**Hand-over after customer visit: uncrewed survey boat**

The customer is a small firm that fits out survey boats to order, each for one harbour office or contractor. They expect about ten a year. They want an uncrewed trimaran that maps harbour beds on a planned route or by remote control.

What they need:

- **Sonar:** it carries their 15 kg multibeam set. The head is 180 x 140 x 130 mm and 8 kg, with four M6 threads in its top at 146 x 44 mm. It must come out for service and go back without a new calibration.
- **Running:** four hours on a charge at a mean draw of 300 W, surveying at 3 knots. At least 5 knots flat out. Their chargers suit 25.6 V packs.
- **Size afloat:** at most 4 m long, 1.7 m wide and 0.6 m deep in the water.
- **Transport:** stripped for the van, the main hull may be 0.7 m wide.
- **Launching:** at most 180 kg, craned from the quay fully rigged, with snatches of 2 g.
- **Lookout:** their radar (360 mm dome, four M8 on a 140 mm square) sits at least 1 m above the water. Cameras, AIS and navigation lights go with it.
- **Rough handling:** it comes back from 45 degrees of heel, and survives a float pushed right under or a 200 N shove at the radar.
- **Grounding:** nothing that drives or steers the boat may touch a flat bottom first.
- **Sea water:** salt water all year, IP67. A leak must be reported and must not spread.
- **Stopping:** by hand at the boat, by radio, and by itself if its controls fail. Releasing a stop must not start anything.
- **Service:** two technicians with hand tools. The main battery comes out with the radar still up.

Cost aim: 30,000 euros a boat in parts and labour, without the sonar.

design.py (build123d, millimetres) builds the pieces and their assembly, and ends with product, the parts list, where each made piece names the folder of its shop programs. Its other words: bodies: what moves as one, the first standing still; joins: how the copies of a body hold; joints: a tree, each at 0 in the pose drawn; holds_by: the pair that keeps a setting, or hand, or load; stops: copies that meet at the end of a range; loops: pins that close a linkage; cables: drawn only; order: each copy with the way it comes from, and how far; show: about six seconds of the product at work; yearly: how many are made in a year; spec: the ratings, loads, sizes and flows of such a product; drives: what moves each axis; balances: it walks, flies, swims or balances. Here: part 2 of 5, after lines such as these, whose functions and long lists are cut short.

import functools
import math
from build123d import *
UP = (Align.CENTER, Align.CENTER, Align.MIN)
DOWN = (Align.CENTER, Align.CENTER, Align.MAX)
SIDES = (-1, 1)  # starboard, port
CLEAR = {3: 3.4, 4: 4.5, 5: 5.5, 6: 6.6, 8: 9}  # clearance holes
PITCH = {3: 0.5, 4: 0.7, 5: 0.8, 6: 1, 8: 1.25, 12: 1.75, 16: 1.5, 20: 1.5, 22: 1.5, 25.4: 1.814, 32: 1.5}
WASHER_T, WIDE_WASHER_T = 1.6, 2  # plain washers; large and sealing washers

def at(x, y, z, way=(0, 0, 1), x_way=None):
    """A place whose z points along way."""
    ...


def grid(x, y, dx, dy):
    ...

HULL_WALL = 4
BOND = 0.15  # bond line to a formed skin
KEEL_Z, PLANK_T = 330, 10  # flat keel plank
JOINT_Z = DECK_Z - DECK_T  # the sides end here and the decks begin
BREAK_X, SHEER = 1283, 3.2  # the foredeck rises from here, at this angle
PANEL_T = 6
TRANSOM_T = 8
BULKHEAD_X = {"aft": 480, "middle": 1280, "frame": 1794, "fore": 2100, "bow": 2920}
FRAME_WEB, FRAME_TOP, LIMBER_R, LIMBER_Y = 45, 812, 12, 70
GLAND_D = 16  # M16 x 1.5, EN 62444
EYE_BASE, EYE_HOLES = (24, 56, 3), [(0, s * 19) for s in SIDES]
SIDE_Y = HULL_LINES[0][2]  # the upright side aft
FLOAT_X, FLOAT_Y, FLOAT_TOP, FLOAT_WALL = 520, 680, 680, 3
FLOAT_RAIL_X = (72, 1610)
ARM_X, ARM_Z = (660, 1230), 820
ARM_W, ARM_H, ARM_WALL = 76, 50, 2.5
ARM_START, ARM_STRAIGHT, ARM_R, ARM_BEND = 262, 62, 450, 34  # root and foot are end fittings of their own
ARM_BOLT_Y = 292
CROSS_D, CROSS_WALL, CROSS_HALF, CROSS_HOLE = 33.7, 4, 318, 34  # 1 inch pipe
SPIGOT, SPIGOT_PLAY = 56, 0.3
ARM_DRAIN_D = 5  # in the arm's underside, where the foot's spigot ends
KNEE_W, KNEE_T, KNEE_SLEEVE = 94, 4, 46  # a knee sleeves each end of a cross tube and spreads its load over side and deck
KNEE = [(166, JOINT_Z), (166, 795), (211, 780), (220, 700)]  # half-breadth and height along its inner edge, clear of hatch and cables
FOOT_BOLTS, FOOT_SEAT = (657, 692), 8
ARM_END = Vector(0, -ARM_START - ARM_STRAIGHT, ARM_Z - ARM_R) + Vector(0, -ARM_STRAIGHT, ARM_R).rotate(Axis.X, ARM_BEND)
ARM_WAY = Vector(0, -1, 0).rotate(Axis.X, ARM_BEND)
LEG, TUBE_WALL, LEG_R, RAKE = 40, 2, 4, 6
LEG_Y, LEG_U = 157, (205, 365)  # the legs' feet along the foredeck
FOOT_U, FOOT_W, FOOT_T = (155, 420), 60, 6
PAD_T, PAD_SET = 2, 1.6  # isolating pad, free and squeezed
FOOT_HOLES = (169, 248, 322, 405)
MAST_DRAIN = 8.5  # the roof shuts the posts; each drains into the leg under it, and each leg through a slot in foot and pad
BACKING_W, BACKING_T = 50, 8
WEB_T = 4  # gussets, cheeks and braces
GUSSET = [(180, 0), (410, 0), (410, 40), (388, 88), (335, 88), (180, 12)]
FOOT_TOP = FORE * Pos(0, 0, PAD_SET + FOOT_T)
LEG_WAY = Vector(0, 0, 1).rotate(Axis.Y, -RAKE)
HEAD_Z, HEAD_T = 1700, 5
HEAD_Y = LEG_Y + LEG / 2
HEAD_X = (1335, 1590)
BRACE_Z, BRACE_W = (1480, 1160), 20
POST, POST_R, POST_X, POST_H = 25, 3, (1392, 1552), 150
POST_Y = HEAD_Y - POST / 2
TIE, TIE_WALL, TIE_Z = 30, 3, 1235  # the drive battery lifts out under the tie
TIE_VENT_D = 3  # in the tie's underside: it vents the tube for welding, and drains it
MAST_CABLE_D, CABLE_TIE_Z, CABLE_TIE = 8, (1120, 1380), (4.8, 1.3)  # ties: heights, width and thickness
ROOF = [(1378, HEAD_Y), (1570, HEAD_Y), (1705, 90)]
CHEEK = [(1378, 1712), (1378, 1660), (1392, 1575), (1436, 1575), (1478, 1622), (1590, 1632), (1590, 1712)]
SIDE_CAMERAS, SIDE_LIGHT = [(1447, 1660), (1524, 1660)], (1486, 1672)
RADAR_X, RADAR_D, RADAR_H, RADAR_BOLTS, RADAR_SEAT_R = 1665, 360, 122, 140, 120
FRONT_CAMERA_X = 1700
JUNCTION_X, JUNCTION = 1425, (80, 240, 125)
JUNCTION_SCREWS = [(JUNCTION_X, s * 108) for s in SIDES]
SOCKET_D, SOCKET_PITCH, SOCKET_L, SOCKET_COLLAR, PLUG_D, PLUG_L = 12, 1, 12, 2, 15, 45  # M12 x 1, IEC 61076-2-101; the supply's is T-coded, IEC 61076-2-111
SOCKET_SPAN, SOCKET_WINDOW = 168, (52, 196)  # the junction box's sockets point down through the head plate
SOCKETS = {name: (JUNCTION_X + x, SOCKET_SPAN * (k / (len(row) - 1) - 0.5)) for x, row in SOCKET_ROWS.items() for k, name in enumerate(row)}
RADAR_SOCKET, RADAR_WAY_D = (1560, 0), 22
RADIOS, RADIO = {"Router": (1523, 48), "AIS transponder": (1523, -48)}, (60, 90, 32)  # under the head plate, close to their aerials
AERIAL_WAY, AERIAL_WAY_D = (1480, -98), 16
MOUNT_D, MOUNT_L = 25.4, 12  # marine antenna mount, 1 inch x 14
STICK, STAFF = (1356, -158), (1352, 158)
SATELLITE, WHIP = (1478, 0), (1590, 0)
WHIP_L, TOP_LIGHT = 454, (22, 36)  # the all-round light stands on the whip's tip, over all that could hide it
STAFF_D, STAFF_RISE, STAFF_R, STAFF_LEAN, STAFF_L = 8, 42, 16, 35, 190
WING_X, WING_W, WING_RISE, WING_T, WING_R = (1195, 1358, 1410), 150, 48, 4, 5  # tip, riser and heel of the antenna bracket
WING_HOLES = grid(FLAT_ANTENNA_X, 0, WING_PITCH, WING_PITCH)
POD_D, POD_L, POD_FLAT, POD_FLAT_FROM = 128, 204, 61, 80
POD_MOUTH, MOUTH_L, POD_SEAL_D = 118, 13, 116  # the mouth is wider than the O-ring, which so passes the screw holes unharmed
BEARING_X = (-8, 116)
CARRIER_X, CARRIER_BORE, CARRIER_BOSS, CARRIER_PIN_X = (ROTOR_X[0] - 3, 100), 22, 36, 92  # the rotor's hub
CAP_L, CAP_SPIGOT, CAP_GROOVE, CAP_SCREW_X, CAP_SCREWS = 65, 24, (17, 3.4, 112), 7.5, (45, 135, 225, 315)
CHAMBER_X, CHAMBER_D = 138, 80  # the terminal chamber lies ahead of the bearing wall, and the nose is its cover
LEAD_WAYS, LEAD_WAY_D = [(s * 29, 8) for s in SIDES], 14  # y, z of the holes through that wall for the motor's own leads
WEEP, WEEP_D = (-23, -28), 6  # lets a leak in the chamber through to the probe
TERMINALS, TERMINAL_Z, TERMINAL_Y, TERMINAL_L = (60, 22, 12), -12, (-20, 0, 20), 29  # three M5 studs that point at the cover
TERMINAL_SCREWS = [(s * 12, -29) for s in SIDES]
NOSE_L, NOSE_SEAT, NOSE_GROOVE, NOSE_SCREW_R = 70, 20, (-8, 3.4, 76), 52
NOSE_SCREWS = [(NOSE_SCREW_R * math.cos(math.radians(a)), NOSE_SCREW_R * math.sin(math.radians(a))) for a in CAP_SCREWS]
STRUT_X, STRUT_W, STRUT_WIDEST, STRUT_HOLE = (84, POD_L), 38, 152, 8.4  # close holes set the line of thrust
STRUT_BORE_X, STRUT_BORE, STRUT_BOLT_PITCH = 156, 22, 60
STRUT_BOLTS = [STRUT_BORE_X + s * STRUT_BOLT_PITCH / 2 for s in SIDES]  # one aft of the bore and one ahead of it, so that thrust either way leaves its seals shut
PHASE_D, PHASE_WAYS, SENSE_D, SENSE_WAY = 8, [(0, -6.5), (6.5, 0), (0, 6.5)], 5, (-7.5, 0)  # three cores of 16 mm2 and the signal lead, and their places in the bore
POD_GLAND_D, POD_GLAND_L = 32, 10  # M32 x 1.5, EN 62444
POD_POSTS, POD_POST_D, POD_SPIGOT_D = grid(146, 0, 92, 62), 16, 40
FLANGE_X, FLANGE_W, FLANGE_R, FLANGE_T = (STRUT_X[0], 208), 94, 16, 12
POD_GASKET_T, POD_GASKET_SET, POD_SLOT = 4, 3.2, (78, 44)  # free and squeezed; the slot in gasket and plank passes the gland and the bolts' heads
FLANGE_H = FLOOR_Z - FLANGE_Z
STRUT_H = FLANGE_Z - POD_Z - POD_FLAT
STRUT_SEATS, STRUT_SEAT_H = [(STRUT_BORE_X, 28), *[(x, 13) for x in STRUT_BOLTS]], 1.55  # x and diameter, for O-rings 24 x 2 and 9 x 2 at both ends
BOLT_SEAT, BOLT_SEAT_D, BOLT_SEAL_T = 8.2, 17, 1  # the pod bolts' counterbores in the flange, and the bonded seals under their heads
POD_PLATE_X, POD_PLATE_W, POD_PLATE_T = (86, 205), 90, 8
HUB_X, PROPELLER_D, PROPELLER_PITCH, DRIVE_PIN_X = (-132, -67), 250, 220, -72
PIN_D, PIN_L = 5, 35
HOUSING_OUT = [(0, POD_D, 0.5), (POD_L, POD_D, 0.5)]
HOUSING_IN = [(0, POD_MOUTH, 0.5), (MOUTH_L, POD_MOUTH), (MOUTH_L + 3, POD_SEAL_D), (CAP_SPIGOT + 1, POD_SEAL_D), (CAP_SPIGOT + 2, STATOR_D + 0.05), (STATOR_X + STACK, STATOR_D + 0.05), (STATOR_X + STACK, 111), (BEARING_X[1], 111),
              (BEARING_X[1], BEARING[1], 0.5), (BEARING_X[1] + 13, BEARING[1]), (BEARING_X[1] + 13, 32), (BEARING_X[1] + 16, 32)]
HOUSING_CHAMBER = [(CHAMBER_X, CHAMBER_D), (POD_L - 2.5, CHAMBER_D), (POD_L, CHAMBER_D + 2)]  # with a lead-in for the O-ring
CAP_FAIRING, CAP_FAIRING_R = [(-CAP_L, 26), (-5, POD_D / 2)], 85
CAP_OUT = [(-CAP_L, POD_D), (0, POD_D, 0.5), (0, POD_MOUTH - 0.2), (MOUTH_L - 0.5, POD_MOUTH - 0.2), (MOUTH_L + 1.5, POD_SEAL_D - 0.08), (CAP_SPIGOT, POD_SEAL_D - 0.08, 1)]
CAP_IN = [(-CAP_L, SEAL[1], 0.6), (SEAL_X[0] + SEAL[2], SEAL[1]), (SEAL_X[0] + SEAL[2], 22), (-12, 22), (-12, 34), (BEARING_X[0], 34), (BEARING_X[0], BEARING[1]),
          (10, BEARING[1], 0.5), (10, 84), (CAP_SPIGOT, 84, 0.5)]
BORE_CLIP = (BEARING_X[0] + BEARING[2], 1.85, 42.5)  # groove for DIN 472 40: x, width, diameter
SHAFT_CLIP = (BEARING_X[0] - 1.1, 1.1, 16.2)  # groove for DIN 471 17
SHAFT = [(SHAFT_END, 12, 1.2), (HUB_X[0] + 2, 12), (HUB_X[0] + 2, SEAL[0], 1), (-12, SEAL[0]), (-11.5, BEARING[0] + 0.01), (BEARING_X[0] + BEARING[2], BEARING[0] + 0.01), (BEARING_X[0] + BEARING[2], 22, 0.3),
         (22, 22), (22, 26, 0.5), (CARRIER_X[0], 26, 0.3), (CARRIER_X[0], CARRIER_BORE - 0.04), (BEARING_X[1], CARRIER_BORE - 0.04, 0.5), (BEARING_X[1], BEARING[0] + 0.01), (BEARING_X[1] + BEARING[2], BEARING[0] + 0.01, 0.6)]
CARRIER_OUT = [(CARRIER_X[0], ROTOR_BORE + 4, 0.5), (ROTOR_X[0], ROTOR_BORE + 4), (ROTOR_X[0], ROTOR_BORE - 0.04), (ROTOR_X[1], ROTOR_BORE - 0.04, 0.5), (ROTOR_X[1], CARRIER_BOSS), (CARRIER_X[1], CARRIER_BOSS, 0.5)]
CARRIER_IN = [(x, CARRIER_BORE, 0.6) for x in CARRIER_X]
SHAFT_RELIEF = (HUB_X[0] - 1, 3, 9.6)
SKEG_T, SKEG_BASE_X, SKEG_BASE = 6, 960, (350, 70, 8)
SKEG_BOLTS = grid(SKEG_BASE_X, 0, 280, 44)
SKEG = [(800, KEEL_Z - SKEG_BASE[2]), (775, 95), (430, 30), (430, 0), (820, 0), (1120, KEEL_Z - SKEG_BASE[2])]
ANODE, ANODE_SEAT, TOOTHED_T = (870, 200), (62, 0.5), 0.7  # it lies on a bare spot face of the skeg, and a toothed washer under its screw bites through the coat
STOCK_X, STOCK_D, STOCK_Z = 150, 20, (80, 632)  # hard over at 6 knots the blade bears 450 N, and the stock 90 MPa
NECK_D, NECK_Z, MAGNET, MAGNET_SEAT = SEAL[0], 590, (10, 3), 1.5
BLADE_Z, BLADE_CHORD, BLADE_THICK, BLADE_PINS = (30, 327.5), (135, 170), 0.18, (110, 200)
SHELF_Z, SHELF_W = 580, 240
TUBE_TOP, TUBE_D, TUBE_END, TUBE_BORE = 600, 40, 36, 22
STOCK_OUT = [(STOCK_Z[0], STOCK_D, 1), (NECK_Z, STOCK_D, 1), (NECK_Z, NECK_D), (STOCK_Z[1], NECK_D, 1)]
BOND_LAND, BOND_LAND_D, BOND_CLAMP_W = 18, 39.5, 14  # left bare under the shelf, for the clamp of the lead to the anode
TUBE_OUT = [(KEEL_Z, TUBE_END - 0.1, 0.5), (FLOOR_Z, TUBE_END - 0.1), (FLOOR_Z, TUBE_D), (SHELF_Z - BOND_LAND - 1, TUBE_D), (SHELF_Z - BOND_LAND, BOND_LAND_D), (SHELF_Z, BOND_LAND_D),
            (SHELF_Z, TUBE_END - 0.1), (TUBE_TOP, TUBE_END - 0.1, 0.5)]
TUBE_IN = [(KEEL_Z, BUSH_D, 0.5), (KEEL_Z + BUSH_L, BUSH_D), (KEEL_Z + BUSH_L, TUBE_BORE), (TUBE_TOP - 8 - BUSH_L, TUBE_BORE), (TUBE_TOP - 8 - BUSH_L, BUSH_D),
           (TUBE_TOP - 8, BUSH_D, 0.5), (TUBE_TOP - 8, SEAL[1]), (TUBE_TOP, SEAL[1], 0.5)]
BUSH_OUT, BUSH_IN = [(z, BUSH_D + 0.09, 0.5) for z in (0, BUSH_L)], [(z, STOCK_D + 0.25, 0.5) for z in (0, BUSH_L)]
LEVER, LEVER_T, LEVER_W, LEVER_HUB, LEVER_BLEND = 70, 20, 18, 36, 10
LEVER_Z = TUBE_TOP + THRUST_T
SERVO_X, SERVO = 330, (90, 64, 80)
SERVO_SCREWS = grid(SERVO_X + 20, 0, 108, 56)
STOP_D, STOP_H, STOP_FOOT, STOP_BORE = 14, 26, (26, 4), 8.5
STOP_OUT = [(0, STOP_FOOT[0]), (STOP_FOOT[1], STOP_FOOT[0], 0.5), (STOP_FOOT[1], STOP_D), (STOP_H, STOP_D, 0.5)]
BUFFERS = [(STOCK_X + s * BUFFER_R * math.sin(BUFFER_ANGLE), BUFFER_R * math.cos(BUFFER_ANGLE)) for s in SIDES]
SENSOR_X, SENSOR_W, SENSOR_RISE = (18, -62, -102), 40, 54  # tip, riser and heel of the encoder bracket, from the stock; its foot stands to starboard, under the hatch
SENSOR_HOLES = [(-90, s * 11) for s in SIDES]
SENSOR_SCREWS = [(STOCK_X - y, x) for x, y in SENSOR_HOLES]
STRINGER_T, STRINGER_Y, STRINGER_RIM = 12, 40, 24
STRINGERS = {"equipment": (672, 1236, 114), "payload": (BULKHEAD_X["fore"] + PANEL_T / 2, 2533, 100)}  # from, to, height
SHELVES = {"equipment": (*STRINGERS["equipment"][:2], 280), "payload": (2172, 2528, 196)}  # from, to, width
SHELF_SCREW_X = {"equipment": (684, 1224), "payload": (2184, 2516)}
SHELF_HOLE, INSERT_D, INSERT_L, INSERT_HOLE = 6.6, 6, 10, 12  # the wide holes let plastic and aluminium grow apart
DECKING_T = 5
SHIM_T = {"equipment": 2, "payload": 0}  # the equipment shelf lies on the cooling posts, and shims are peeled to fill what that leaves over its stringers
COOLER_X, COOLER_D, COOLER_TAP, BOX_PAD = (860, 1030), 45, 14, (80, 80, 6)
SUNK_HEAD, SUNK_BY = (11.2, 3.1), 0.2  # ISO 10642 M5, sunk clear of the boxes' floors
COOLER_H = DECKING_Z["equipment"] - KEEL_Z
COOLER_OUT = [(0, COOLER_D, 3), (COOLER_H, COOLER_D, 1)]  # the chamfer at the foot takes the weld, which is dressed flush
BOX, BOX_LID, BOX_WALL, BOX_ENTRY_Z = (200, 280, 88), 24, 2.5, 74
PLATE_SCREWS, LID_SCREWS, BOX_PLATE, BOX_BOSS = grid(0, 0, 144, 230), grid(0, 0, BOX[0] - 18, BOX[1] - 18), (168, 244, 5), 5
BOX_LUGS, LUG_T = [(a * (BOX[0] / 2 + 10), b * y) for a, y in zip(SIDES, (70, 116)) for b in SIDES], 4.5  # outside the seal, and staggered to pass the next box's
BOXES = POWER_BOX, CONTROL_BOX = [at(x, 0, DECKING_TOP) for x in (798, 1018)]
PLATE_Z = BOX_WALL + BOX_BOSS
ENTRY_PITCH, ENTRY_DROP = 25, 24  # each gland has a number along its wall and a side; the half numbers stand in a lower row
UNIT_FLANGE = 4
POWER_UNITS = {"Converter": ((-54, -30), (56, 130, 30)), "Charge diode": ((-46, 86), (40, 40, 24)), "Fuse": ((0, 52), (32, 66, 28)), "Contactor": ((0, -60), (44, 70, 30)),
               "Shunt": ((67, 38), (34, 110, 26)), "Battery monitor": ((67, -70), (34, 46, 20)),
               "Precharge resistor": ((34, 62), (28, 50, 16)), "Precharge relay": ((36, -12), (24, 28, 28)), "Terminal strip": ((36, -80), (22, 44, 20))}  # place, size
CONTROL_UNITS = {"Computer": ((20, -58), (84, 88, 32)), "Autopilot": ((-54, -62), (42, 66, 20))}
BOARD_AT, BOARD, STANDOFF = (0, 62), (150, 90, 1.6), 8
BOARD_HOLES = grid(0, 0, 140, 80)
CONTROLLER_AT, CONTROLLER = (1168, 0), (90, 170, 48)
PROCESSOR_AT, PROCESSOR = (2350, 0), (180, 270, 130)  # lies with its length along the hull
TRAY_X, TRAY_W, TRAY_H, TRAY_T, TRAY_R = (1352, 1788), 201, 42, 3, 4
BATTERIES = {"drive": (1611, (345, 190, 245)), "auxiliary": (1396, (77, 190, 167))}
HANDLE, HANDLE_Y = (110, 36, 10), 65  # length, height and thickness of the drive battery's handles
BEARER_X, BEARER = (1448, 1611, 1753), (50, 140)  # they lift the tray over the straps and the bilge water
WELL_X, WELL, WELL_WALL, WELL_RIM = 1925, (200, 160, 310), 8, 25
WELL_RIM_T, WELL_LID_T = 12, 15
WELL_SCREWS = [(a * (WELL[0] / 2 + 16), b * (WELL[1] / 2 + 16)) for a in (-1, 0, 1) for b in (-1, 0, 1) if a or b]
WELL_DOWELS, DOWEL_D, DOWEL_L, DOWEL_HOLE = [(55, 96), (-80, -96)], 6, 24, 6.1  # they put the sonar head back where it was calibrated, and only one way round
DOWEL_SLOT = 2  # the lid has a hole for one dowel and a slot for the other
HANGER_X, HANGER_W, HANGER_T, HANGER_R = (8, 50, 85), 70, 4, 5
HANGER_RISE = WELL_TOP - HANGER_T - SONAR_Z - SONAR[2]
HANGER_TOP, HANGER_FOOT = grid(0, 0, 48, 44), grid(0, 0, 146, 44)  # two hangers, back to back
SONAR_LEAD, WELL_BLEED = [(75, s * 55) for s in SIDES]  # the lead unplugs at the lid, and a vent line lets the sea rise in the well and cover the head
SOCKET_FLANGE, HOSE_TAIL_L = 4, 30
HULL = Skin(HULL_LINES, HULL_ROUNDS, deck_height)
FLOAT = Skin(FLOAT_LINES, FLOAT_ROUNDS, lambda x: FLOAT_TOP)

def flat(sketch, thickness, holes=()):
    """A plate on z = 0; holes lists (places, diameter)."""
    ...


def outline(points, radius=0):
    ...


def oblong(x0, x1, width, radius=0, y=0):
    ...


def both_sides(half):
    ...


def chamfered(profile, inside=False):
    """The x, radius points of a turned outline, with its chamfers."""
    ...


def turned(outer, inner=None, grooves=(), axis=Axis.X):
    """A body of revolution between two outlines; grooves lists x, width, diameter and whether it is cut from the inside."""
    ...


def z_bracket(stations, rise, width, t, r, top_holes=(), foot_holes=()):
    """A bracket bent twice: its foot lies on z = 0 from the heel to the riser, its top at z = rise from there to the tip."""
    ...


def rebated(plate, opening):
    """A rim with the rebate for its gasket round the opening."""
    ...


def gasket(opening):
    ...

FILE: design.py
def make_float_rail(side):
    with BuildPart() as rail:
        add(FLOAT.rail(*FLOAT_RAIL_X))
        if side > 0:
            mirror(about=Plane.XZ, mode=Mode.REPLACE)
    return rail.part


def make_cross_tube():
    with BuildPart() as tube:
        with BuildSketch(Plane.XZ):
            Circle(CROSS_D / 2)
            Circle(CROSS_D / 2 - CROSS_WALL, mode=Mode.SUBTRACT)
        extrude(amount=CROSS_HALF, both=True)
        with Locations(*[(0, s * ARM_BOLT_Y) for s in SIDES]):
            Hole(CLEAR[8] / 2)
    return tube.part


def make_knee():
    def inside(inset):
        return HULL.panel(ARM_X[0] - KNEE_W / 2, KNEE_W, HULL_WALL + BOND + inset, KNEE[-1][1] - inset, JOINT_Z - inset)

    bore = at(0, 0, ARM_Z, (0, -1, 0))
    with BuildPart() as knee:
        with BuildSketch(Plane.YZ):
            add(outline([(-y, z) for y, z in (*KNEE, (SIDE_Y, KNEE[-1][1]), (SIDE_Y, JOINT_Z))]))
            add(inside(0), mode=Mode.INTERSECT)
        extrude(amount=KNEE_W / 2, both=True)
        with BuildPart(mode=Mode.SUBTRACT):  # two pockets leave the flange, three ribs and the sleeve
            with BuildSketch(Plane.YZ.offset(KNEE_T / 2), Plane.YZ.offset(KNEE_T - KNEE_W / 2)):
                add(inside(KNEE_T))
            extrude(amount=(KNEE_W - 3 * KNEE_T) / 2, dir=(1, 0, 0))
            with Locations(bore):
                Cylinder(KNEE_SLEEVE / 2, CROSS_HALF, align=UP, mode=Mode.SUBTRACT)
        with Locations(bore):
            Cylinder(CROSS_D / 2 + 0.2, CROSS_HALF, align=UP, mode=Mode.SUBTRACT)
        chamfer(knee.faces().sort_by(Axis.Y)[-1].inner_wires()[0].edges(), 1)
    return knee.part


def oval(inset=0):
    with BuildSketch() as sketch:
        Ellipse(ARM_W / 2 - inset, ARM_H / 2 - inset)
    return sketch.sketch


ROOT_PLANE, END_PLANE = Plane((0, -ARM_START, ARM_Z), (1, 0, 0), (0, -1, 0)), Plane(ARM_END, (1, 0, 0), ARM_WAY)
ARM_DRAIN = Plane(END_PLANE.from_local_coords((0, -ARM_H / 2, -SPIGOT - ARM_DRAIN_D / 2)), (1, 0, 0), -END_PLANE.y_dir)


def make_arm():
    with BuildPart() as arm:
        with BuildLine() as path:
            start = Line(ROOT_PLANE.origin, ROOT_PLANE.offset(ARM_STRAIGHT).origin)
            bend = TangentArc(start @ 1, ARM_END - ARM_WAY * ARM_STRAIGHT, tangent=start % 1)
            Line(bend @ 1, ARM_END)
        with BuildSketch(ROOT_PLANE):
            add(oval())
            add(oval(ARM_WALL), mode=Mode.SUBTRACT)
        sweep(path=path.wire())
        with Locations((0, -ARM_BOLT_Y, ARM_Z)):
            Cylinder(CLEAR[8] / 2, 2 * ARM_H, mode=Mode.SUBTRACT)
        with Locations(ARM_DRAIN):
            Hole(ARM_DRAIN_D / 2, 2 * ARM_WALL)
    return arm.part


def make_arm_root():
    with BuildPart() as root:
        extrude(ROOT_PLANE * oval(), -70)
        add(HULL.body(-BOND, (ARM_X[0] - 60, ARM_X[0] + 60)).translate((-ARM_X[0], 0, 0)), mode=Mode.SUBTRACT)
        extrude(ROOT_PLANE * oval(ARM_WALL + SPIGOT_PLAY), SPIGOT)
        chamfer(root.faces().sort_by(Axis.Y)[0].edges(), 0.6)
        with BuildSketch(ROOT_PLANE):
            Circle(CROSS_D / 2 + 0.2)
        extrude(amount=100, both=True, mode=Mode.SUBTRACT)
        with Locations((0, -ARM_BOLT_Y, ARM_Z)):
            Cylinder(CLEAR[8] / 2, 2 * ARM_H, mode=Mode.SUBTRACT)
    return root.part


def make_arm_foot():
    with BuildPart() as foot:
        extrude(END_PLANE * oval(ARM_WALL + SPIGOT_PLAY), -SPIGOT)
        chamfer(foot.faces().sort_by(Axis(ARM_END, ARM_WAY))[0].edges(), 0.6)
        extrude(END_PLANE * oval(), 110)
        split(bisect_by=Plane.XY.offset(FLOAT_TOP))
        split(bisect_by=Plane.XZ.offset(FOOT_BOLTS[1] + 16), keep=Keep.BOTTOM)
        with Locations(*[(0, -y, FLOAT_TOP + FOOT_SEAT) for y in FOOT_BOLTS]):
            Cylinder(8.6, 60, align=UP, mode=Mode.SUBTRACT)
            Cylinder(CLEAR[8] / 2, 60, mode=Mode.SUBTRACT)
    return foot.part


# ---- Mast
def leg_point(k, z=None):
    """A point on the centre line of the aft (0) or fore (1) legs, at y = 0: their foot, or height z."""
    foot = (FOOT_TOP * Pos(LEG_U[k], 0, 0)).position
    return foot if z is None else foot + LEG_WAY * ((z - foot.Z) / LEG_WAY.Z)


def leg_length(k):
    return (leg_point(k, HEAD_Z) - leg_point(k)).length


def square_tube(size, radius, start, end, wall=TUBE_WALL):
    with BuildPart() as tube:
        with BuildSketch(Plane.XY.offset(start)):
            RectangleRounded(size, size, radius)
            RectangleRounded(size - 2 * wall, size - 2 * wall, radius - wall, mode=Mode.SUBTRACT)
        extrude(amount=end - start)
    return tube.part


def make_leg(k):
    with BuildPart() as leg:
        add(square_tube(LEG, LEG_R, -10, leg_length(k) + 10))
        split(bisect_by=Plane(Rot(0, RAKE - SHEER, 0)))
        split(bisect_by=Plane(Pos(0, 0, leg_length(k)) * Rot(0, RAKE, 0)), keep=Keep.BOTTOM)
    return leg.part


TIE_L = 2 * LEG_Y - LEG
BRACE_ENDS = [leg_point(k, z) for k, z in enumerate(BRACE_Z)]
BRACE_L = round((BRACE_ENDS[1] - BRACE_ENDS[0]).length)
FOOT_PLACES = [(u, 0) for u in FOOT_HOLES]


def make_tie():
    with BuildPart() as tie:
        add(square_tube(TIE, LEG_R, 0, TIE_L, TIE_WALL))
        with Locations(at(-TIE / 2, 0, TIE_L / 2, (-1, 0, 0))):
            Hole(TIE_VENT_D / 2, 2 * TIE_WALL)
    return tie.part


def make_post():
    return square_tube(POST, POST_R, 0, POST_H)


def make_brace():
    with BuildSketch() as strip:
        with Locations((BRACE_L / 2, 0)):
            SlotCenterToCenter(BRACE_L, BRACE_W)
    return flat(strip.sketch, WEB_T)


def foot_plan():
    """Of the starboard foot, with its drains open inboard; the port one is turned over."""
    with BuildSketch() as plan:
        add(oblong(*FOOT_U, FOOT_W, 6))
        with Locations(*[(u, FOOT_W / 2) for u in LEG_U]):
            SlotCenterToCenter(FOOT_W - LEG + 2 * MAST_DRAIN, MAST_DRAIN, rotation=90, mode=Mode.SUBTRACT)
    return plan.sketch


def make_mast_foot():
    return flat(foot_plan(), FOOT_T, [(FOOT_PLACES, CLEAR[8])])


def make_foot_pad():
    return flat(foot_plan(), PAD_T, [(FOOT_PLACES, CLEAR[8])])


def make_backing_plate():
    return flat(oblong(*FOOT_U, BACKING_W, 6), BACKING_T, [(FOOT_PLACES, 8)])


def make_gusset():
    return flat(outline(GUSSET, 3), WEB_T)


def make_cheek():
    return flat(outline(CHEEK, 6), WEB_T, [([*SIDE_CAMERAS, SIDE_LIGHT], GLAND_D)])


RADAR_SCREWS = grid(RADAR_X, 0, RADAR_BOLTS, RADAR_BOLTS)
CAMERA_SCREWS = [(FRONT_CAMERA_X, s * 36) for s in SIDES]
RADIO_SCREWS = [(x + s * (RADIO[1] / 2 + 7), y) for x, y in RADIOS.values() for s in SIDES]
POSTS = [(x, s * POST_Y) for s in SIDES for x in POST_X]


def make_head_plate():
    with BuildSketch() as plate:
        add(outline(both_sides([(HEAD_X[0], HEAD_Y), (HEAD_X[1], HEAD_Y), (RADAR_X + RADAR_SEAT_R - 25, 90), (RADAR_X + RADAR_SEAT_R, 40)]), 12))
        add(oblong(HEAD_X[0] - 20, POST_X[0] - 14, 2 * STAFF[1] - 44, 8), mode=Mode.SUBTRACT)
        with Locations((JUNCTION_X, 0)):
            RectangleRounded(*SOCKET_WINDOW, 8, mode=Mode.SUBTRACT)
    return flat(plate.sketch, HEAD_T, [([*RADAR_SCREWS, STAFF], CLEAR[8]), (JUNCTION_SCREWS, CLEAR[5]), ([RADAR_SOCKET], RADAR_WAY_D), ([AERIAL_WAY], AERIAL_WAY_D), ([STICK], MOUNT_D),
                                       (CAMERA_SCREWS + RADIO_SCREWS, 4), (POSTS, MAST_DRAIN)])


def make_roof():
    return flat(outline(both_sides(ROOF), 6), HEAD_T, [([SATELLITE, WHIP], MOUNT_D)])


def make_antenna_bracket():
    return z_bracket(WING_X, WING_RISE, WING_W, WING_T, WING_R, [(WING_HOLES, CLEAR[5])])


STAFF_FOOT = Vector(*STAFF, HEAD_Z - 14)
STAFF_WAY = Vector(0, 0, 1).rotate(Axis.Y, -STAFF_LEAN)
STAFF_KNEE = Vector(-STAFF_R, 0, STAFF_RISE) + Vector(STAFF_R, 0, 0).rotate(Axis.Y, -STAFF_LEAN)


def make_flag_staff():
    with BuildPart() as staff:
        with BuildLine() as path:
            rise = Line((0, 0, 0), (0, 0, STAFF_RISE))
            TangentArc(rise @ 1, STAFF_KNEE, tangent=rise % 1)
            Line(STAFF_KNEE, STAFF_KNEE + STAFF_WAY * STAFF_L)
        with BuildSketch():
            Circle(STAFF_D / 2)
        sweep(path=path.wire())
    return staff.part


# ---- Pod and skeg
CAP_SCREW_PLACES = [Rot(a, 0, 0) * Pos(CAP_SCREW_X, 0, POD_D / 2) for a in CAP_SCREWS]
STRUT_TAP, NOSE_TAP, CAP_TAP, TERMINAL_TAP, POD_POST_TAP, POD_GLAND_TAP = 14, 12, 10, 8, 17.5, 13  # depths of thread


def tapped_hole(d, depth):
    """A blind thread down from z = 0, with the drill's run-out and point; over 25 the drill is flat."""
    core, deep = d - PITCH[d], depth + 3 * PITCH[d]
    return turned([*[(-deep - 0.3 * core, 0.01)] * (core < 25), (-deep, core), (-depth, core), (-depth, d), (1, d)], axis=Axis.Z)


def make_pod_housing():
    with BuildPart() as housing:
        add(turned(HOUSING_OUT))
        for room in (HOUSING_IN, HOUSING_CHAMBER):
            points = chamfered(room, True)
            revolve(outline([(points[0][0], 0), *points, (points[-1][0], 0)]), Axis.X, mode=Mode.SUBTRACT)
        with Locations((POD_FLAT_FROM, 0, POD_FLAT)):
            Box(POD_L, POD_D, 10, align=(Align.MIN, Align.CENTER, Align.MIN), mode=Mode.SUBTRACT)
        with Locations((STRUT_BORE_X, 0, POD_FLAT)):
            Cylinder(STRUT_BORE / 2, POD_FLAT, align=DOWN, mode=Mode.SUBTRACT)
        with Locations(*[(x, 0, POD_FLAT) for x in STRUT_BOLTS]):
            add(tapped_hole(8, STRUT_TAP), mode=Mode.SUBTRACT)
        with Locations(*[across(POD_L, *p) for p in NOSE_SCREWS]):
            add(tapped_hole(5, NOSE_TAP), mode=Mode.SUBTRACT)
        with Locations(*[across(CHAMBER_X, *p) for p in TERMINAL_SCREWS]):
            add(tapped_hole(4, TERMINAL_TAP), mode=Mode.SUBTRACT)
        for places, d in ((LEAD_WAYS, LEAD_WAY_D), ([WEEP], WEEP_D)):
            with Locations(*[across(CHAMBER_X, *p) for p in places]):
                Hole(d / 2, CHAMBER_X - BEARING_X[1])
        with Locations(*CAP_SCREW_PLACES):
            Cylinder(CLEAR[5] / 2, 20, mode=Mode.SUBTRACT)
    return housing.part


def make_tail_cap():
    with BuildPart() as cap:
        add(turned(CAP_OUT, CAP_IN, [(*CAP_GROOVE, False), (*BORE_CLIP, True)]))
        with BuildSketch():
            with BuildLine():
                RadiusArc(*CAP_FAIRING, CAP_FAIRING_R)
                Polyline(CAP_FAIRING[1], (CAP_FAIRING[1][0], POD_D), (-CAP_L, POD_D), CAP_FAIRING[0])
            make_face()
        revolve(axis=Axis.X, mode=Mode.SUBTRACT)
        with Locations(*[p * Pos(0, 0, (POD_MOUTH - POD_D) / 2) for p in CAP_SCREW_PLACES]):
            add(tapped_hole(5, CAP_TAP), mode=Mode.SUBTRACT)
    return cap.part


NOSE_SPIGOT = [(-12, CHAMBER_D - 0.3, 1), (0, CHAMBER_D - 0.3)]  # the play lets the acetal grow
NOSE_HOLLOW = [(NOSE_SPIGOT[0][0], 64, 0.5), (45, 64)]
NOSE_TIP, NOSE_WELL = 24, 12  # the flat at the tip, and the wells for the screws' heads
NOSE_LAND, NOSE_R = 12, 62


def make_nose():
    with BuildPart() as nose:
        with BuildSketch():
            with BuildLine():
                Polyline((NOSE_L, NOSE_TIP / 2), (NOSE_L, 0), (NOSE_HOLLOW[1][0], 0), *chamfered(NOSE_HOLLOW, True)[::-1], *chamfered(NOSE_SPIGOT), (0, POD_D / 2), (NOSE_LAND, POD_D / 2))
                RadiusArc((NOSE_LAND, POD_D / 2), (NOSE_L, NOSE_TIP / 2), NOSE_R)
            make_face()
            with Locations((NOSE_GROOVE[0], NOSE_GROOVE[2] / 2)):
                Rectangle(NOSE_GROOVE[1], 4, align=Align.MIN, mode=Mode.SUBTRACT)
        revolve(axis=Axis.X)
        with BuildSketch(Plane.YZ.offset(NOSE_SEAT)):
            with PolarLocations(POD_D / 2, len(NOSE_SCREWS), CAP_SCREWS[0]):
                SlotCenterToCenter(POD_D - 2 * NOSE_SCREW_R, NOSE_WELL)
        extrude(amount=NOSE_L, dir=(1, 0, 0), mode=Mode.SUBTRACT)
        with Locations(*[across(NOSE_SEAT, *p) for p in NOSE_SCREWS]):
            Hole(CLEAR[5] / 2)
    return nose.part


def make_pod_shaft():
    with BuildPart() as shaft:
        add(turned(SHAFT, grooves=[(*SHAFT_CLIP, False), (*SHAFT_RELIEF, False)]))
        with Locations((DRIVE_PIN_X, 0, 0), (CARRIER_PIN_X, 0, 0)):
            Hole(PIN_D / 2)
    return shaft.part


def make_rotor_hub():
    with BuildPart() as hub:
        add(turned(CARRIER_OUT, CARRIER_IN))
        with Locations((CARRIER_PIN_X, 0, 0)):
            Hole(PIN_D / 2)
    return hub.part


def make_strut():
    tail, nose = STRUT_X
    with BuildPart() as strut:
        with BuildSketch() as foil:
            with BuildLine():
                for s in SIDES:
                    TangentArc((STRUT_WIDEST, s * STRUT_W / 2), (tail, s * 1.5), tangent=(-1, 0))
                    TangentArc((STRUT_WIDEST, s * STRUT_W / 2), (nose - 5, s * 8), tangent=(1, 0))
                ThreePointArc((nose - 5, -8), (nose, 0), (nose - 5, 8))
                Line((tail, -1.5), (tail, 1.5))
            make_face()
        extrude(amount=STRUT_H)
        with Locations(*[(x, 0) for x in STRUT_BOLTS]):
            Hole(STRUT_HOLE / 2, STRUT_H)
        with Locations((STRUT_BORE_X, 0)):
            Hole(STRUT_BORE / 2, STRUT_H)
        for x, d in STRUT_SEATS:
            with Locations((x, 0, 0), (x, 0, STRUT_H)):
                Cylinder(d / 2, 2 * STRUT_SEAT_H, mode=Mode.SUBTRACT)
    return strut.part


def make_strut_flange():
    with BuildPart() as flange:
        extrude(oblong(*FLANGE_X, FLANGE_W, FLANGE_R), FLANGE_T, dir=(0, 0, 1))
        for places, d, thread_d, depth in ((POD_POSTS, POD_POST_D, 8, POD_POST_TAP), ([(STRUT_BORE_X, 0)], POD_SPIGOT_D, POD_GLAND_D, POD_GLAND_TAP)):
            with Locations(*[(x, y, FLANGE_H) for x, y in places]):
                Cylinder(d / 2, FLANGE_H, align=DOWN)
                add(tapped_hole(thread_d, depth), mode=Mode.SUBTRACT)
        chamfer([face.outer_wire().edge() for face in flange.faces().group_by(Axis.Z)[-1]], 0.5)
        with Locations((STRUT_BORE_X, 0)):
            Hole(STRUT_BORE / 2)
        with Locations(*[(x, 0, FLANGE_T) for x in STRUT_BOLTS]):
            CounterBoreHole(STRUT_HOLE / 2, BOLT_SEAT_D / 2, FLANGE_T - BOLT_SEAT)
    return flange.part


def make_pod_gasket():
    with BuildSketch() as plan:
        add(oblong(*FLANGE_X, FLANGE_W, FLANGE_R))
        with Locations((STRUT_BORE_X, 0)):
            SlotOverall(*POD_SLOT, mode=Mode.SUBTRACT)
    return flat(plan.sketch, POD_GASKET_T, [(POD_POSTS, POD_POST_D + 1)])


def make_pod_plate():
    return flat(oblong(*POD_PLATE_X, POD_PLATE_W, 12), POD_PLATE_T, [(POD_POSTS, CLEAR[8]), ([(STRUT_BORE_X, 0)], POD_SLOT[1])])


def skeg_blank():
    with BuildSketch() as fin:
        add(outline(SKEG))
        fillet([v for v in fin.vertices() if v.Y < SKEG[0][1] - 1 and v.X > SKEG[2][0] + 1], 60)
        fillet(fin.vertices().group_by(Axis.X)[0], 8)
    return flat(fin.sketch, SKEG_T, [([ANODE], CLEAR[6])])


def make_skeg():
    with BuildPart() as skeg:
        add(skeg_blank())
        with Locations((*ANODE, SKEG_T)):
            Hole(ANODE_SEAT[0] / 2, ANODE_SEAT[1])
    return skeg.part


def make_skeg_base():
    return flat(oblong(SKEG_BASE_X - SKEG_BASE[0] / 2, SKEG_BASE_X + SKEG_BASE[0] / 2, SKEG_BASE[1], 25), SKEG_BASE[2], [(SKEG_BOLTS, 8)])

def make_cooling_post():
    with BuildPart() as post:
        add(turned(COOLER_OUT, axis=Axis.Z))
        with Locations((0, 0, COOLER_H)):
            add(tapped_hole(5, COOLER_TAP), mode=Mode.SUBTRACT)
    return post.part


# ---- Steering
def make_rudder_blade():
    with BuildPart() as blade:
        for z, chord in zip(BLADE_Z, BLADE_CHORD):
            with BuildSketch(Plane.XY.offset(z)):
                shares = [(1 - math.cos(math.pi * k / 10)) / 2 for k in range(1, 11)]  # NACA 0018, with the stock at a quarter of the chord
                side = [(chord * (0.25 - c), 0.5 + 5 * BLADE_THICK * chord * (0.2969 * c ** 0.5 - 0.126 * c - 0.3516 * c ** 2 + 0.2843 * c ** 3 - 0.1015 * c ** 4)) for c in shares]
                with BuildLine():
                    foil = Spline(*side[::-1], (chord / 4, 0), *[(x, -y) for x, y in side])
                    Line(foil @ 1, foil @ 0)
                make_face()
        loft()
        with Locations((0, 0, STOCK_Z[0])):
            Cylinder(STOCK_D / 2 + 0.2, BLADE_Z[1], align=UP, mode=Mode.SUBTRACT)
        with Locations(*[at(0, 0, z, (0, 1, 0)) for z in BLADE_PINS]):
            Cylinder(PIN_D / 2, 50, mode=Mode.SUBTRACT)
    return blade.part


def make_rudder_stock():
    with BuildPart() as stock:
        add(turned(STOCK_OUT, axis=Axis.Z))
        with Locations((0, 0, STOCK_Z[1])):
            Hole(MAGNET[0] / 2 + 0.05, MAGNET_SEAT)
        with Locations(*[at(0, 0, z, (0, 1, 0)) for z in BLADE_PINS], at(0, 0, LEVER_Z + LEVER_T / 2, (1, 0, 0))):
            Cylinder(PIN_D / 2, 2 * STOCK_D, mode=Mode.SUBTRACT)
    return stock.part


def make_rudder_tube():
    return turned(TUBE_OUT, TUBE_IN, axis=Axis.Z)


def make_rudder_bush():
    return turned(BUSH_OUT, BUSH_IN, axis=Axis.Z)


def make_stop_post():
    return turned(STOP_OUT, [(0, STOP_BORE), (STOP_H, STOP_BORE)], axis=Axis.Z)


LEVER_BORE = NECK_D + 0.03


def make_tiller():
    with BuildPart() as lever:
        with BuildSketch() as plan:
            Circle(LEVER_HUB / 2)
            with Locations((0, LEVER / 2)):
                SlotCenterToCenter(LEVER, LEVER_W, rotation=90)
            fillet([v for v in plan.vertices() if 1 < v.Y < LEVER_HUB / 2], LEVER_BLEND)
        extrude(amount=LEVER_T)
        Hole(LEVER_BORE / 2, LEVER_T)
        with Locations((0, LEVER)):
            Hole(6 / 2, LEVER_T)
        with Locations(at(0, 0, LEVER_T / 2, (1, 0, 0))):
            Cylinder(PIN_D / 2, 2 * LEVER_HUB, mode=Mode.SUBTRACT)
    return lever.part


def make_steering_shelf():
    with BuildSketch() as plan:
        add(oblong(TRANSOM_T, BULKHEAD_X["aft"] - PANEL_T / 2, SHELF_W))
        with Locations((SERVO_X + 20, 0)):
            RectangleRounded(SERVO[0] + 2, SERVO[1] + 2, 5, mode=Mode.SUBTRACT)
    return flat(plan.sketch, PLANK_T, [([(STOCK_X, 0)], TUBE_END + 0.3), (SERVO_SCREWS + SENSOR_SCREWS, 5), (BUFFERS, STOP_BORE)])


def make_encoder_bracket():
    return z_bracket(SENSOR_X, SENSOR_RISE, SENSOR_W, WING_T, WING_R, [([(0, 0)], GLAND_D)], [(SENSOR_HOLES, CLEAR[5])])


# ---- Shelves, trays and the sonar well
def unit_screws(place, size):
    return [(place[0], place[1] + s * (size[1] / 2 + 7)) for s in SIDES]


def stringer_web(name):
    start, end, high = STRINGERS[name]
    bays = round((end - start) / high)
    with BuildSketch() as web:
        add(oblong(start, end, high, y=high / 2))
        with Locations(*[(start + (end - start) * (k + 0.5) / bays, high / 2) for k in range(bays)]):
            Circle(high / 2 - STRINGER_RIM, mode=Mode.SUBTRACT)
        with Locations(*[(start + (end - start) * k / bays, 0) for k in range(1, bays)], (start + 2 * LIMBER_R, 0)):
            Circle(LIMBER_R, mode=Mode.SUBTRACT)  # limber holes
    return flat(web.sketch, STRINGER_T)


def insert_places(name):
    return [at(x, STRINGERS[name][2], STRINGER_T / 2, (0, 1, 0)) for x in SHELF_SCREW_X[name]]


def make_stringer(name):
    with BuildPart() as stringer:
        add(stringer_web(name))
        with Locations(*insert_places(name)):
            Cylinder(INSERT_D / 2, INSERT_HOLE, align=DOWN, mode=Mode.SUBTRACT)
    return stringer.part


SHELF_SCREWS = {name: [(x, s * STRINGER_Y) for s in SIDES for x in SHELF_SCREW_X[name]] for name in SHELVES}
BOX_FEET = [(box.position.X + x, y) for box in BOXES for x, y in BOX_LUGS]
CONTROLLER_SCREWS = grid(*CONTROLLER_AT, CONTROLLER[0] - 24, CONTROLLER[1] + 14)
PROCESSOR_SCREWS = grid(*PROCESSOR_AT, PROCESSOR[1] + 14, PROCESSOR[0] - 24)
BOARD_SCREWS = [(BOARD_AT[0] + x, BOARD_AT[1] + y) for x, y in BOARD_HOLES]


def equipment_shelf_blank():
    with BuildSketch() as plan:
        add(oblong(*SHELVES["equipment"], 12))
        with Locations(*[(box.position.X, s * 92) for box in BOXES for s in SIDES]):
            RectangleRounded(180, 68, 12, mode=Mode.SUBTRACT)
    return flat(plan.sketch, DECKING_T, [(BOX_FEET + CONTROLLER_SCREWS, 4), (SHELF_SCREWS["equipment"], SHELF_HOLE), (SKEG_BOLTS, 20)])  # the large holes let a key reach the skeg bolts


def make_equipment_shelf():
    with BuildPart() as shelf:
        add(equipment_shelf_blank())
        with Locations(*[(x, 0, DECKING_T) for x in COOLER_X]):
            CounterSinkHole(CLEAR[5] / 2, SUNK_HEAD[0] / 2 + SUNK_BY, counter_sink_angle=90)
    return shelf.part


def make_payload_shelf():
    with BuildSketch() as plan:
        add(oblong(*SHELVES["payload"], 12))
        with Locations(PROCESSOR_AT):
            RectangleRounded(PROCESSOR[1] - 40, PROCESSOR[0] - 40, 20, mode=Mode.SUBTRACT)
    return flat(plan.sketch, DECKING_T, [(PROCESSOR_SCREWS, 4), (SHELF_SCREWS["payload"], SHELF_HOLE)])


def box_plate(units, more=()):
    screws = [p for unit in units.values() for p in unit_screws(*unit)]
    return flat(oblong(-BOX_PLATE[0] / 2, BOX_PLATE[0] / 2, BOX_PLATE[1], 8), BOX_PLATE[2], [(PLATE_SCREWS, CLEAR[4]), (screws, 4), (more, 3)])


def make_power_plate():
    return box_plate(POWER_UNITS)


def make_control_plate():
    return box_plate(CONTROL_UNITS, BOARD_SCREWS)


def make_board():
    return flat(oblong(-BOARD[0] / 2, BOARD[0] / 2, BOARD[1]), BOARD[2], [(BOARD_HOLES, 3.2)])


TRAY_L = TRAY_X[1] - TRAY_X[0]
TRAY_NOTCH = TRAY_R + TRAY_T + 3  # the flanges stop this far from each corner


def make_battery_tray():
    with BuildPart() as tray:
        for plane, span, run in ((Plane.YZ, TRAY_W, TRAY_L), (Plane.XZ, TRAY_L, TRAY_W)):
            with BuildSketch(plane) as channel:
                RectangleRounded(span, 3 * TRAY_H, TRAY_R + TRAY_T, align=(Align.CENTER, Align.MIN))
                with Locations((0, TRAY_T)):
                    RectangleRounded(span - 2 * TRAY_T, 3 * TRAY_H, TRAY_R, align=(Align.CENTER, Align.MIN), mode=Mode.SUBTRACT)
                Rectangle(span, 2 * TRAY_H, mode=Mode.INTERSECT)
            extrude(amount=run / 2 - TRAY_NOTCH, both=True)
    return tray.part


def make_tray_bearer():
    return flat(oblong(-BEARER[0] / 2, BEARER[0] / 2, BEARER[1]), PLANK_T)


def make_well_side():
    return flat(oblong(-WELL[0] / 2 - WELL_WALL, WELL[0] / 2 + WELL_WALL, WELL[2], y=WELL[2] / 2), WELL_WALL)


def make_well_end():
    return flat(oblong(-WELL[1] / 2, WELL[1] / 2, WELL[2], y=WELL[2] / 2), WELL_WALL)


def well_opening():
    return oblong(-WELL[0] / 2, WELL[0] / 2, WELL[1], 5)


def well_top(opening=True):
    with BuildSketch() as plan:
        RectangleRounded(WELL[0] + 2 * WELL_RIM, WELL[1] + 2 * WELL_RIM, 10)
        if opening:
            add(well_opening(), mode=Mode.SUBTRACT)
    return plan.sketch


def make_well_rim():
    return rebated(flat(well_top(), WELL_RIM_T, [(WELL_SCREWS, 5), (WELL_DOWELS, DOWEL_HOLE)]), well_opening())


def make_well_gasket():
    return gasket(well_opening())


def make_well_lid():
    with BuildSketch() as plan:
        add(well_top(False))
        way = Vector(WELL_DOWELS[0]) - Vector(WELL_DOWELS[1])
        with Locations(WELL_DOWELS[1]):
            SlotCenterToCenter(DOWEL_SLOT, DOWEL_HOLE, rotation=math.degrees(math.atan2(way.Y, way.X)), mode=Mode.SUBTRACT)
    return flat(plan.sketch, WELL_LID_T, [(WELL_SCREWS, 6), (WELL_DOWELS[:1], DOWEL_HOLE), (HANGER_TOP, CLEAR[6]), ([SONAR_LEAD, WELL_BLEED], GLAND_D)])


def make_sonar_hanger():
    return z_bracket(HANGER_X, HANGER_RISE, HANGER_W, HANGER_T, HANGER_R, [(HANGER_TOP[2:], CLEAR[6])], [(HANGER_FOOT[2:], CLEAR[6])])


# ---- Bought parts
FASTENER = {3: (5.5, 5.5, 2.5), 4: (7, 7, 3), 5: (8.5, 8, 4), 6: (10, 10, 5), 8: (13, 13, 6), 12: (18, 18, 10)}  # cap head, nut across flats, key


def stack(*steps, bore=0, inside=None):
    """A round part along z from steps of (from, to, diameter); a fourth size makes a cone, "hex" a hexagon across flats."""
    with BuildPart() as part:
        for z0, z1, d, *more in steps:
            if more == ["hex"]:
                with BuildSketch(Plane.XY.offset(z0)):
                    RegularPolygon(d / 2, 6, major_radius=False)
                extrude(amount=z1 - z0)
                continue
            with Locations((0, 0, z0)):
                Cone(d / 2, more[0] / 2, z1 - z0, align=UP) if more else Cylinder(d / 2, z1 - z0, align=UP)
        if bore:
            Hole(bore / 2)
        if inside:
            add(inside, mode=Mode.SUBTRACT)
    return part.part


def cap_screw(d, length):
    head, _, key = FASTENER[d]
    return stack((-length, 0, d), (0, 0.9 * d, head), (0.9 * d, d, head, 0.9 * head), inside=stack((0.45 * d, d, key, "hex")))


def button_screw(d, length):
    head, high, key = {5: (9.5, 2.75, 3), 6: (10.5, 3.3, 4), 8: (14, 4.4, 5)}[d]
    return stack((-length, 0, d), (0, 0.15 * high, head), (0.15 * high, 0.5 * high, head, 0.86 * head), (0.5 * high, high, 0.86 * head, 0.45 * head), inside=stack((0.3 * high, high, key, "hex")))


def sunk_screw(length):
    head, high = SUNK_HEAD
    return stack((-length, -high, 5), (-high, 0, 5, head), inside=stack((-2.2, 0, 3, "hex")))


def nyloc(d):
    high, top = {6: (5.2, 7), 8: (6.8, 9.2), 12: (10.8, 14.4)}[d]
    return stack((0, high, FASTENER[d][1], "hex"), (high, top, 0.94 * FASTENER[d][1], 0.8 * FASTENER[d][1]), bore=d)


def thin_nut(d, flats=None, high=None):
    return stack((0, high or d / 2, flats or FASTENER[d][1], "hex"), bore=d)


def washer(d):
    bore, outside, thick = {5: (5.3, 10, 1), 6: (6.4, 12, 1.6), 8: (8.4, 16, 1.6), 12: (13, 24, 2.5)}[d]
    return stack((0, thick, outside), bore=bore)


def wide_washer(d, outside):
    return stack((0, WIDE_WASHER_T, outside), bore=d + 0.4)


def make_gland(d=GLAND_D, thread=8):
    return stack((-thread, 0, d), (0, 5, d + 3, "hex"), (5, 7, d), (7, 16, d + 3, "hex"), (16, 22, d + 2, d - 3), bore=d - 6)


def make_pod_gland():
    with BuildPart() as gland:
        add(stack((-POD_GLAND_L, 0, POD_GLAND_D), (0, 7, 36, "hex"), (7, 11, POD_GLAND_D), (11, 25, 36, "hex"), (25, 35, 35, 26), inside=stack((-POD_GLAND_L, 20, 24))))
        for places, d in ((PHASE_WAYS, PHASE_D), ([SENSE_WAY], SENSE_D)):
            with Locations(*places):
                Hole(d / 2 + 0.2)
    return gland.part


def make_terminal_block():
    with BuildPart() as terminals:
        with Locations((0, TERMINAL_Z)):
            add(block(TERMINALS, 2))
        with Locations(*[(y, TERMINAL_Z) for y in TERMINAL_Y]):
            add(stack((0, TERMINAL_L, 5), (TERMINALS[2], TERMINALS[2] + 2, 10)))
        with Locations((0, TERMINAL_SCREWS[0][1] - 5)):
            Box(34, 16, UNIT_FLANGE, align=(Align.CENTER, Align.MIN, Align.MIN))
        with Locations(*TERMINAL_SCREWS):
            Hole(CLEAR[4] / 2)
    return terminals.part


def make_shim():
    with BuildSketch() as plan:
        RectangleRounded(20, 24, 2)
        with Locations((0, 12)):
            SlotCenterToCenter(24, CLEAR[5], rotation=90, mode=Mode.SUBTRACT)
    return flat(plan.sketch, SHIM_T["equipment"])


def make_bond_clamp():
    with BuildPart() as clamp:
        Cylinder(BOND_LAND_D / 2 + 0.8, BOND_CLAMP_W)
        with Locations((0, -BOND_LAND_D / 2 - 6)):
            Box(16, 16, BOND_CLAMP_W)  # tightener and terminal
        Hole(BOND_LAND_D / 2)
    return clamp.part


def make_feed_through():
    """Through the well's lid, with an M12 socket at each end."""
    collar, thread_l = -WELL_LID_T - SOCKET_COLLAR, SOCKET_L - SOCKET_COLLAR
    return stack((collar - thread_l, collar, SOCKET_D), (collar, 0, GLAND_D), (0, SOCKET_FLANGE, 20, "hex"), (SOCKET_FLANGE, SOCKET_FLANGE + thread_l, SOCKET_D))


def make_pad_eye():
    with BuildPart() as eye:
        add(flat(oblong(-EYE_BASE[0] / 2, EYE_BASE[0] / 2, EYE_BASE[1], 8), EYE_BASE[2], [(EYE_HOLES, CLEAR[6])]))
        with Locations((0, 0, EYE_BASE[2])):
            add(block((14, 14, 10), 2))
        with Locations((-14, 0, EYE_BASE[2] + 4)):
            Torus(14, 3)
    return eye.part


def make_socket():
    """A panel socket that points down from z = 0."""
    return stack((-SOCKET_L, -SOCKET_COLLAR, SOCKET_D), (-SOCKET_COLLAR, 0, PLUG_D + 1))


def make_plug():
    return stack((0, 14, PLUG_D), (14, PLUG_L - 7, PLUG_D - 1), (PLUG_L - 7, PLUG_L, PLUG_D - 1, PLUG_D - 4), bore=MAST_CABLE_D + 0.2, inside=stack((0, SOCKET_L - 1, SOCKET_D)))


def make_grommet():
    return stack((-3, 0, AERIAL_WAY_D - 1, AERIAL_WAY_D + 1.5), (0, HEAD_T, AERIAL_WAY_D), (HEAD_T, HEAD_T + 2, AERIAL_WAY_D + 4), bore=AERIAL_WAY_D / 2)


JUNCTION_SOCKETS = [(x - JUNCTION_X, y) for x, y in SOCKETS.values()]


def make_junction_box():
    with BuildPart() as box:
        add(block(JUNCTION, 6, [([(0, y) for _, y in JUNCTION_SCREWS], 5, 10)]))
        with Locations(*JUNCTION_SOCKETS):
            add(make_socket())
    return box.part


def make_eye_bolt():
    with BuildPart() as eye:
        add(stack((-25, 0, 8), (0, 3, 20), (3, 6, 19.6, 5)))
        with Locations(at(0, 0, 18, (0, 1, 0))):
            Torus(14, 4)
    return eye.part


def domed(d, high, edge, stud=GLAND_D, stud_l=12, neck=None, lens=None):
    """A round unit with a rounded top on a threaded stud; neck is the height and diameter of its base, lens the height and bearing of its window."""
    with BuildPart() as unit:
        with Locations((0, 0, neck[0] if neck else 0)):
            Cylinder(d / 2, high - (neck[0] if neck else 0), align=UP)
        fillet(unit.edges().group_by(Axis.Z)[-1], edge)
        if neck:
            Cylinder(neck[1] / 2, neck[0], align=UP)
        Cylinder(stud / 2, stud_l, align=DOWN)
        if lens:
            with Locations(Rot(0, 0, lens[1]) * at(d / 2 - 8, 0, lens[0], (1, 0, 0))):
                Cylinder(LENS_D / 2, 10, align=UP, mode=Mode.SUBTRACT)
    return unit.part


LENS_D = 28
DECK_CAMERA_SIZE, DECK_CAMERA_LENS = (76, 68, 30), (30, -150)
BEACON_SIZE, BEACON_LENS = (88, 62, 22), (28, -140)
BEACON_LAMP = (46, 62)


def make_beacon_lamp():
    with BuildPart() as lamp:
        Cylinder(BEACON_LAMP[0] / 2 - 1, BEACON_LAMP[1], align=UP)
        fillet(lamp.edges().group_by(Axis.Z)[-1], 16)
    return lamp.part


def make_front_camera():
    with BuildPart() as camera:
        add(make_unit((40, 58, 20)))
        with Locations(at(-25, 0, 40, (1, 0, 0))):
            add(stack((0, 60, 42), inside=stack((56, 60, 30))))
    return camera.part


def make_whip():
    return stack((-MOUNT_L, 0, MOUNT_D), (0, 40, 32), (40, 60, 32, 15), (60, WHIP_L, 15, 11))


def make_top_light():
    with BuildPart() as lamp:
        Cylinder(TOP_LIGHT[0] / 2, TOP_LIGHT[1], align=UP)
        fillet(lamp.edges().group_by(Axis.Z)[-1], 6)
    return lamp.part


def make_stick_antenna():
    return domed(26, 255, 8, MOUNT_D, MOUNT_L, (25, 33))


HOIST = (14, STAFF_L - 6)  # the flag's sleeve along the staff


def make_flag():
    hoist = [STAFF_KNEE + STAFF_WAY * s for s in (HOIST[1] - 8, HOIST[0] + 8)]
    with BuildPart() as flag:
        with BuildSketch(Plane.XZ):
            add(outline([(hoist[0].X, hoist[0].Z), (-160, 112), (-253, -16), (-210, -40), (-50, 42), (hoist[1].X, hoist[1].Z)]))
        extrude(amount=0.4, both=True)
        with Locations(at(*(STAFF_KNEE + STAFF_WAY * HOIST[0]), way=tuple(STAFF_WAY), x_way=(0, 1, 0))):
            Cylinder(STAFF_D / 2 + 1, HOIST[1] - HOIST[0], align=UP)
            Cylinder(STAFF_D / 2, 3 * STAFF_L, mode=Mode.SUBTRACT)
    return flag.part


def make_lashing():
    return stack((-5, 0, STAFF_D + 2), (-1, 4, STAFF_D + 4), bore=STAFF_D, inside=stack((0, 4, STAFF_D + 2)))


def make_cable_tie():
    """Drawn round a leg and the cable on its aft face."""
    width, t = CABLE_TIE
    with BuildPart() as tie:
        with BuildSketch():
            for grow, mode in ((t, Mode.ADD), (0, Mode.SUBTRACT)):
                half = LEG / 2 + grow
                add(outline(both_sides([(-half - MAST_CABLE_D, 4 + grow), (-half, half), (half, half)]), 3 + grow), mode=mode)
        extrude(amount=width / 2, both=True)
        with Locations((LEG / 2 + t, 0)):
            Box(4.3, 8, 7.9, align=(Align.MIN, Align.CENTER, Align.CENTER))
    return tie.part


RADAR_SEAM, RADAR_SHAFT_Z = 44, 58


def make_radar_base():
    r = RADAR_D / 2
    with BuildPart() as base:
        with BuildSketch(Plane.XZ):
            add(outline([(0, 0), (r - 45, 0), (r, 32), (r, RADAR_SEAM), (r - 9, RADAR_SEAM), (r - 9, 36), (r - 36, 22), (40, 22), (40, 46), (9.2, 46), (9.2, 24), (0, 24)]))
        revolve(axis=Axis.Z)
        with Locations(*grid(0, 0, RADAR_BOLTS, RADAR_BOLTS)):
            Cylinder(8 / 2, 18, align=UP, mode=Mode.SUBTRACT)
        with Locations((RADAR_SOCKET[0] - RADAR_X, RADAR_SOCKET[1])):
            add(make_socket())
    return base.part


def make_radome():
    with BuildPart() as dome:
        for wall, mode in ((0, Mode.ADD), (4, Mode.SUBTRACT)):
            r, top = RADAR_D / 2 - 3 - wall, RADAR_H - wall
            with BuildSketch(Plane.XZ) as half:
                add(outline([(0, RADAR_SEAM), (r, RADAR_SEAM), (r - 9, top - 6), (0, top)]))
                fillet(half.vertices().sort_by(Axis.Y)[-2], 36 - wall)
            revolve(axis=Axis.Z, mode=mode)
    return dome.part


def make_scanner():
    with BuildPart() as scanner:
        add(stack((24.2, 46.2, 18.3), (46.2, RADAR_SHAFT_Z, 60)))
        with Locations((0, 0, RADAR_SHAFT_Z)):
            Box(24, RADAR_D - 70, 36, align=UP)
    return scanner.part


def block(size, radius=4, tapped=(), tapped_top=()):
    """A plain case on z = 0; tapped lists (places, diameter, depth) in its underside, tapped_top in its top."""
    with BuildPart() as case:
        Box(*size, align=UP)
        fillet(case.edges(), radius)
        for holes, z, align in ((tapped, 0, UP), (tapped_top, size[2], DOWN)):
            for places, d, depth in holes:
                with Locations(*[(x, y, z) for x, y in places]):
                    Cylinder(d / 2, depth, align=align, mode=Mode.SUBTRACT)
    return case.part


def flanged(size, screws, fins=0, d=4):
    """A cased unit with a fixing flange at each end of its y, and cooling fins on top."""
    with BuildPart() as unit:
        extrude(oblong(-size[0] / 2, size[0] / 2, size[1], 4), size[2], dir=(0, 0, 1))
        extrude(oblong(-size[0] / 2, size[0] / 2, size[1] + 28, 4), UNIT_FLANGE, dir=(0, 0, 1))
        with Locations(*screws):
            Hole(CLEAR[d] / 2)
        if fins:
            with Locations((0, 0, size[2])):
                with GridLocations(size[0] / (fins + 1), 0, fins, 1):
                    Box(4, size[1] - 44, 20, mode=Mode.SUBTRACT)
    return unit.part


def make_unit(size, fins=0):
    return flanged(size, unit_screws((0, 0), size), fins)


BOSS_TAP, LID_TAP = 6, 14  # blind threads


def entry_point(number, side, y=BOX[1] / 2):
    """A point on the axis of one of a box's glands."""
    return (ENTRY_PITCH * (number - 3), side * y, BOX_ENTRY_Z - (ENTRY_DROP if number % 1 else 0))


def make_enclosure(entries):
    with BuildPart() as box:
        extrude(oblong(-BOX[0] / 2, BOX[0] / 2, BOX[1], 9), BOX[2], dir=(0, 0, 1))
        with BuildSketch(Plane.XY.offset(BOX_WALL)):
            RectangleRounded(BOX[0] - 2 * BOX_WALL, BOX[1] - 2 * BOX_WALL, 6)
            with Locations(*LID_SCREWS):
                Circle(7, mode=Mode.SUBTRACT)
        extrude(amount=BOX[2], mode=Mode.SUBTRACT)
        with Locations(*[at(*entry_point(k, s), (0, s, 0)) for k, s in entries.values()]):
            add(make_gland(thread=BOX_WALL))
            Cylinder(5, 10, mode=Mode.SUBTRACT)
        with Locations(*[(x - math.copysign(2, x), y) for x, y in BOX_LUGS]):
            Box(20, 24, LUG_T, align=UP)
        with Locations(*BOX_LUGS):
            Hole(CLEAR[4] / 2, LUG_T)
        with Locations(*PLATE_SCREWS):
            Cylinder(6, PLATE_Z, align=UP)
        for places, z, depth in ((PLATE_SCREWS, PLATE_Z, BOSS_TAP), (LID_SCREWS, BOX[2], LID_TAP)):
            with Locations(*[(x, y, z) for x, y in places]):
                Hole(4 / 2, depth)
    return box.part


def make_enclosure_lid():
    with BuildPart() as lid:
        extrude(oblong(-BOX[0] / 2, BOX[0] / 2, BOX[1], 9), BOX_LID, dir=(0, 0, 1))
        with BuildSketch():
            RectangleRounded(BOX[0] - 2 * BOX_WALL, BOX[1] - 2 * BOX_WALL, 6)
            with Locations(*LID_SCREWS):
                Circle(7, mode=Mode.SUBTRACT)
        extrude(amount=BOX_LID - BOX_WALL, mode=Mode.SUBTRACT)
        with Locations(*LID_SCREWS):
            Hole(CLEAR[4] / 2)
    return lid.part


def battery_posts(name):
    """Plus and minus, on the battery's top."""
    size = BATTERIES[name][1]
    return [(14 - size[0] / 2, s * 60) for s in SIDES]


POST_TOP, POST_TAP = 12, 11
FUSE_BAR, FUSE_AT, FUSE_H = 3, (32, 60), 30  # the drive's fuse and the charger's


def make_battery(name):
    size = BATTERIES[name][1]
    with BuildPart() as battery:
        add(block(size, 6))
        with Locations(*[(x, y, size[2]) for x, y in battery_posts(name)]):
            Cylinder(9, POST_TOP, align=UP)
        if name == "drive":
            with Locations((*battery_posts(name)[0], size[2] + POST_TOP)):
                Hole(8 / 2, POST_TAP)
            length, high, thick = HANDLE
            with BuildSketch(*[Plane((0, s * HANDLE_Y, size[2]), (1, 0, 0), (0, -1, 0)) for s in SIDES]):
                RectangleRounded(length, 2 * high, 1.5 * thick)
                RectangleRounded(length - 2 * thick, 2 * (high - thick), thick / 2, mode=Mode.SUBTRACT)
            extrude(amount=thick, both=True)
    return battery.part
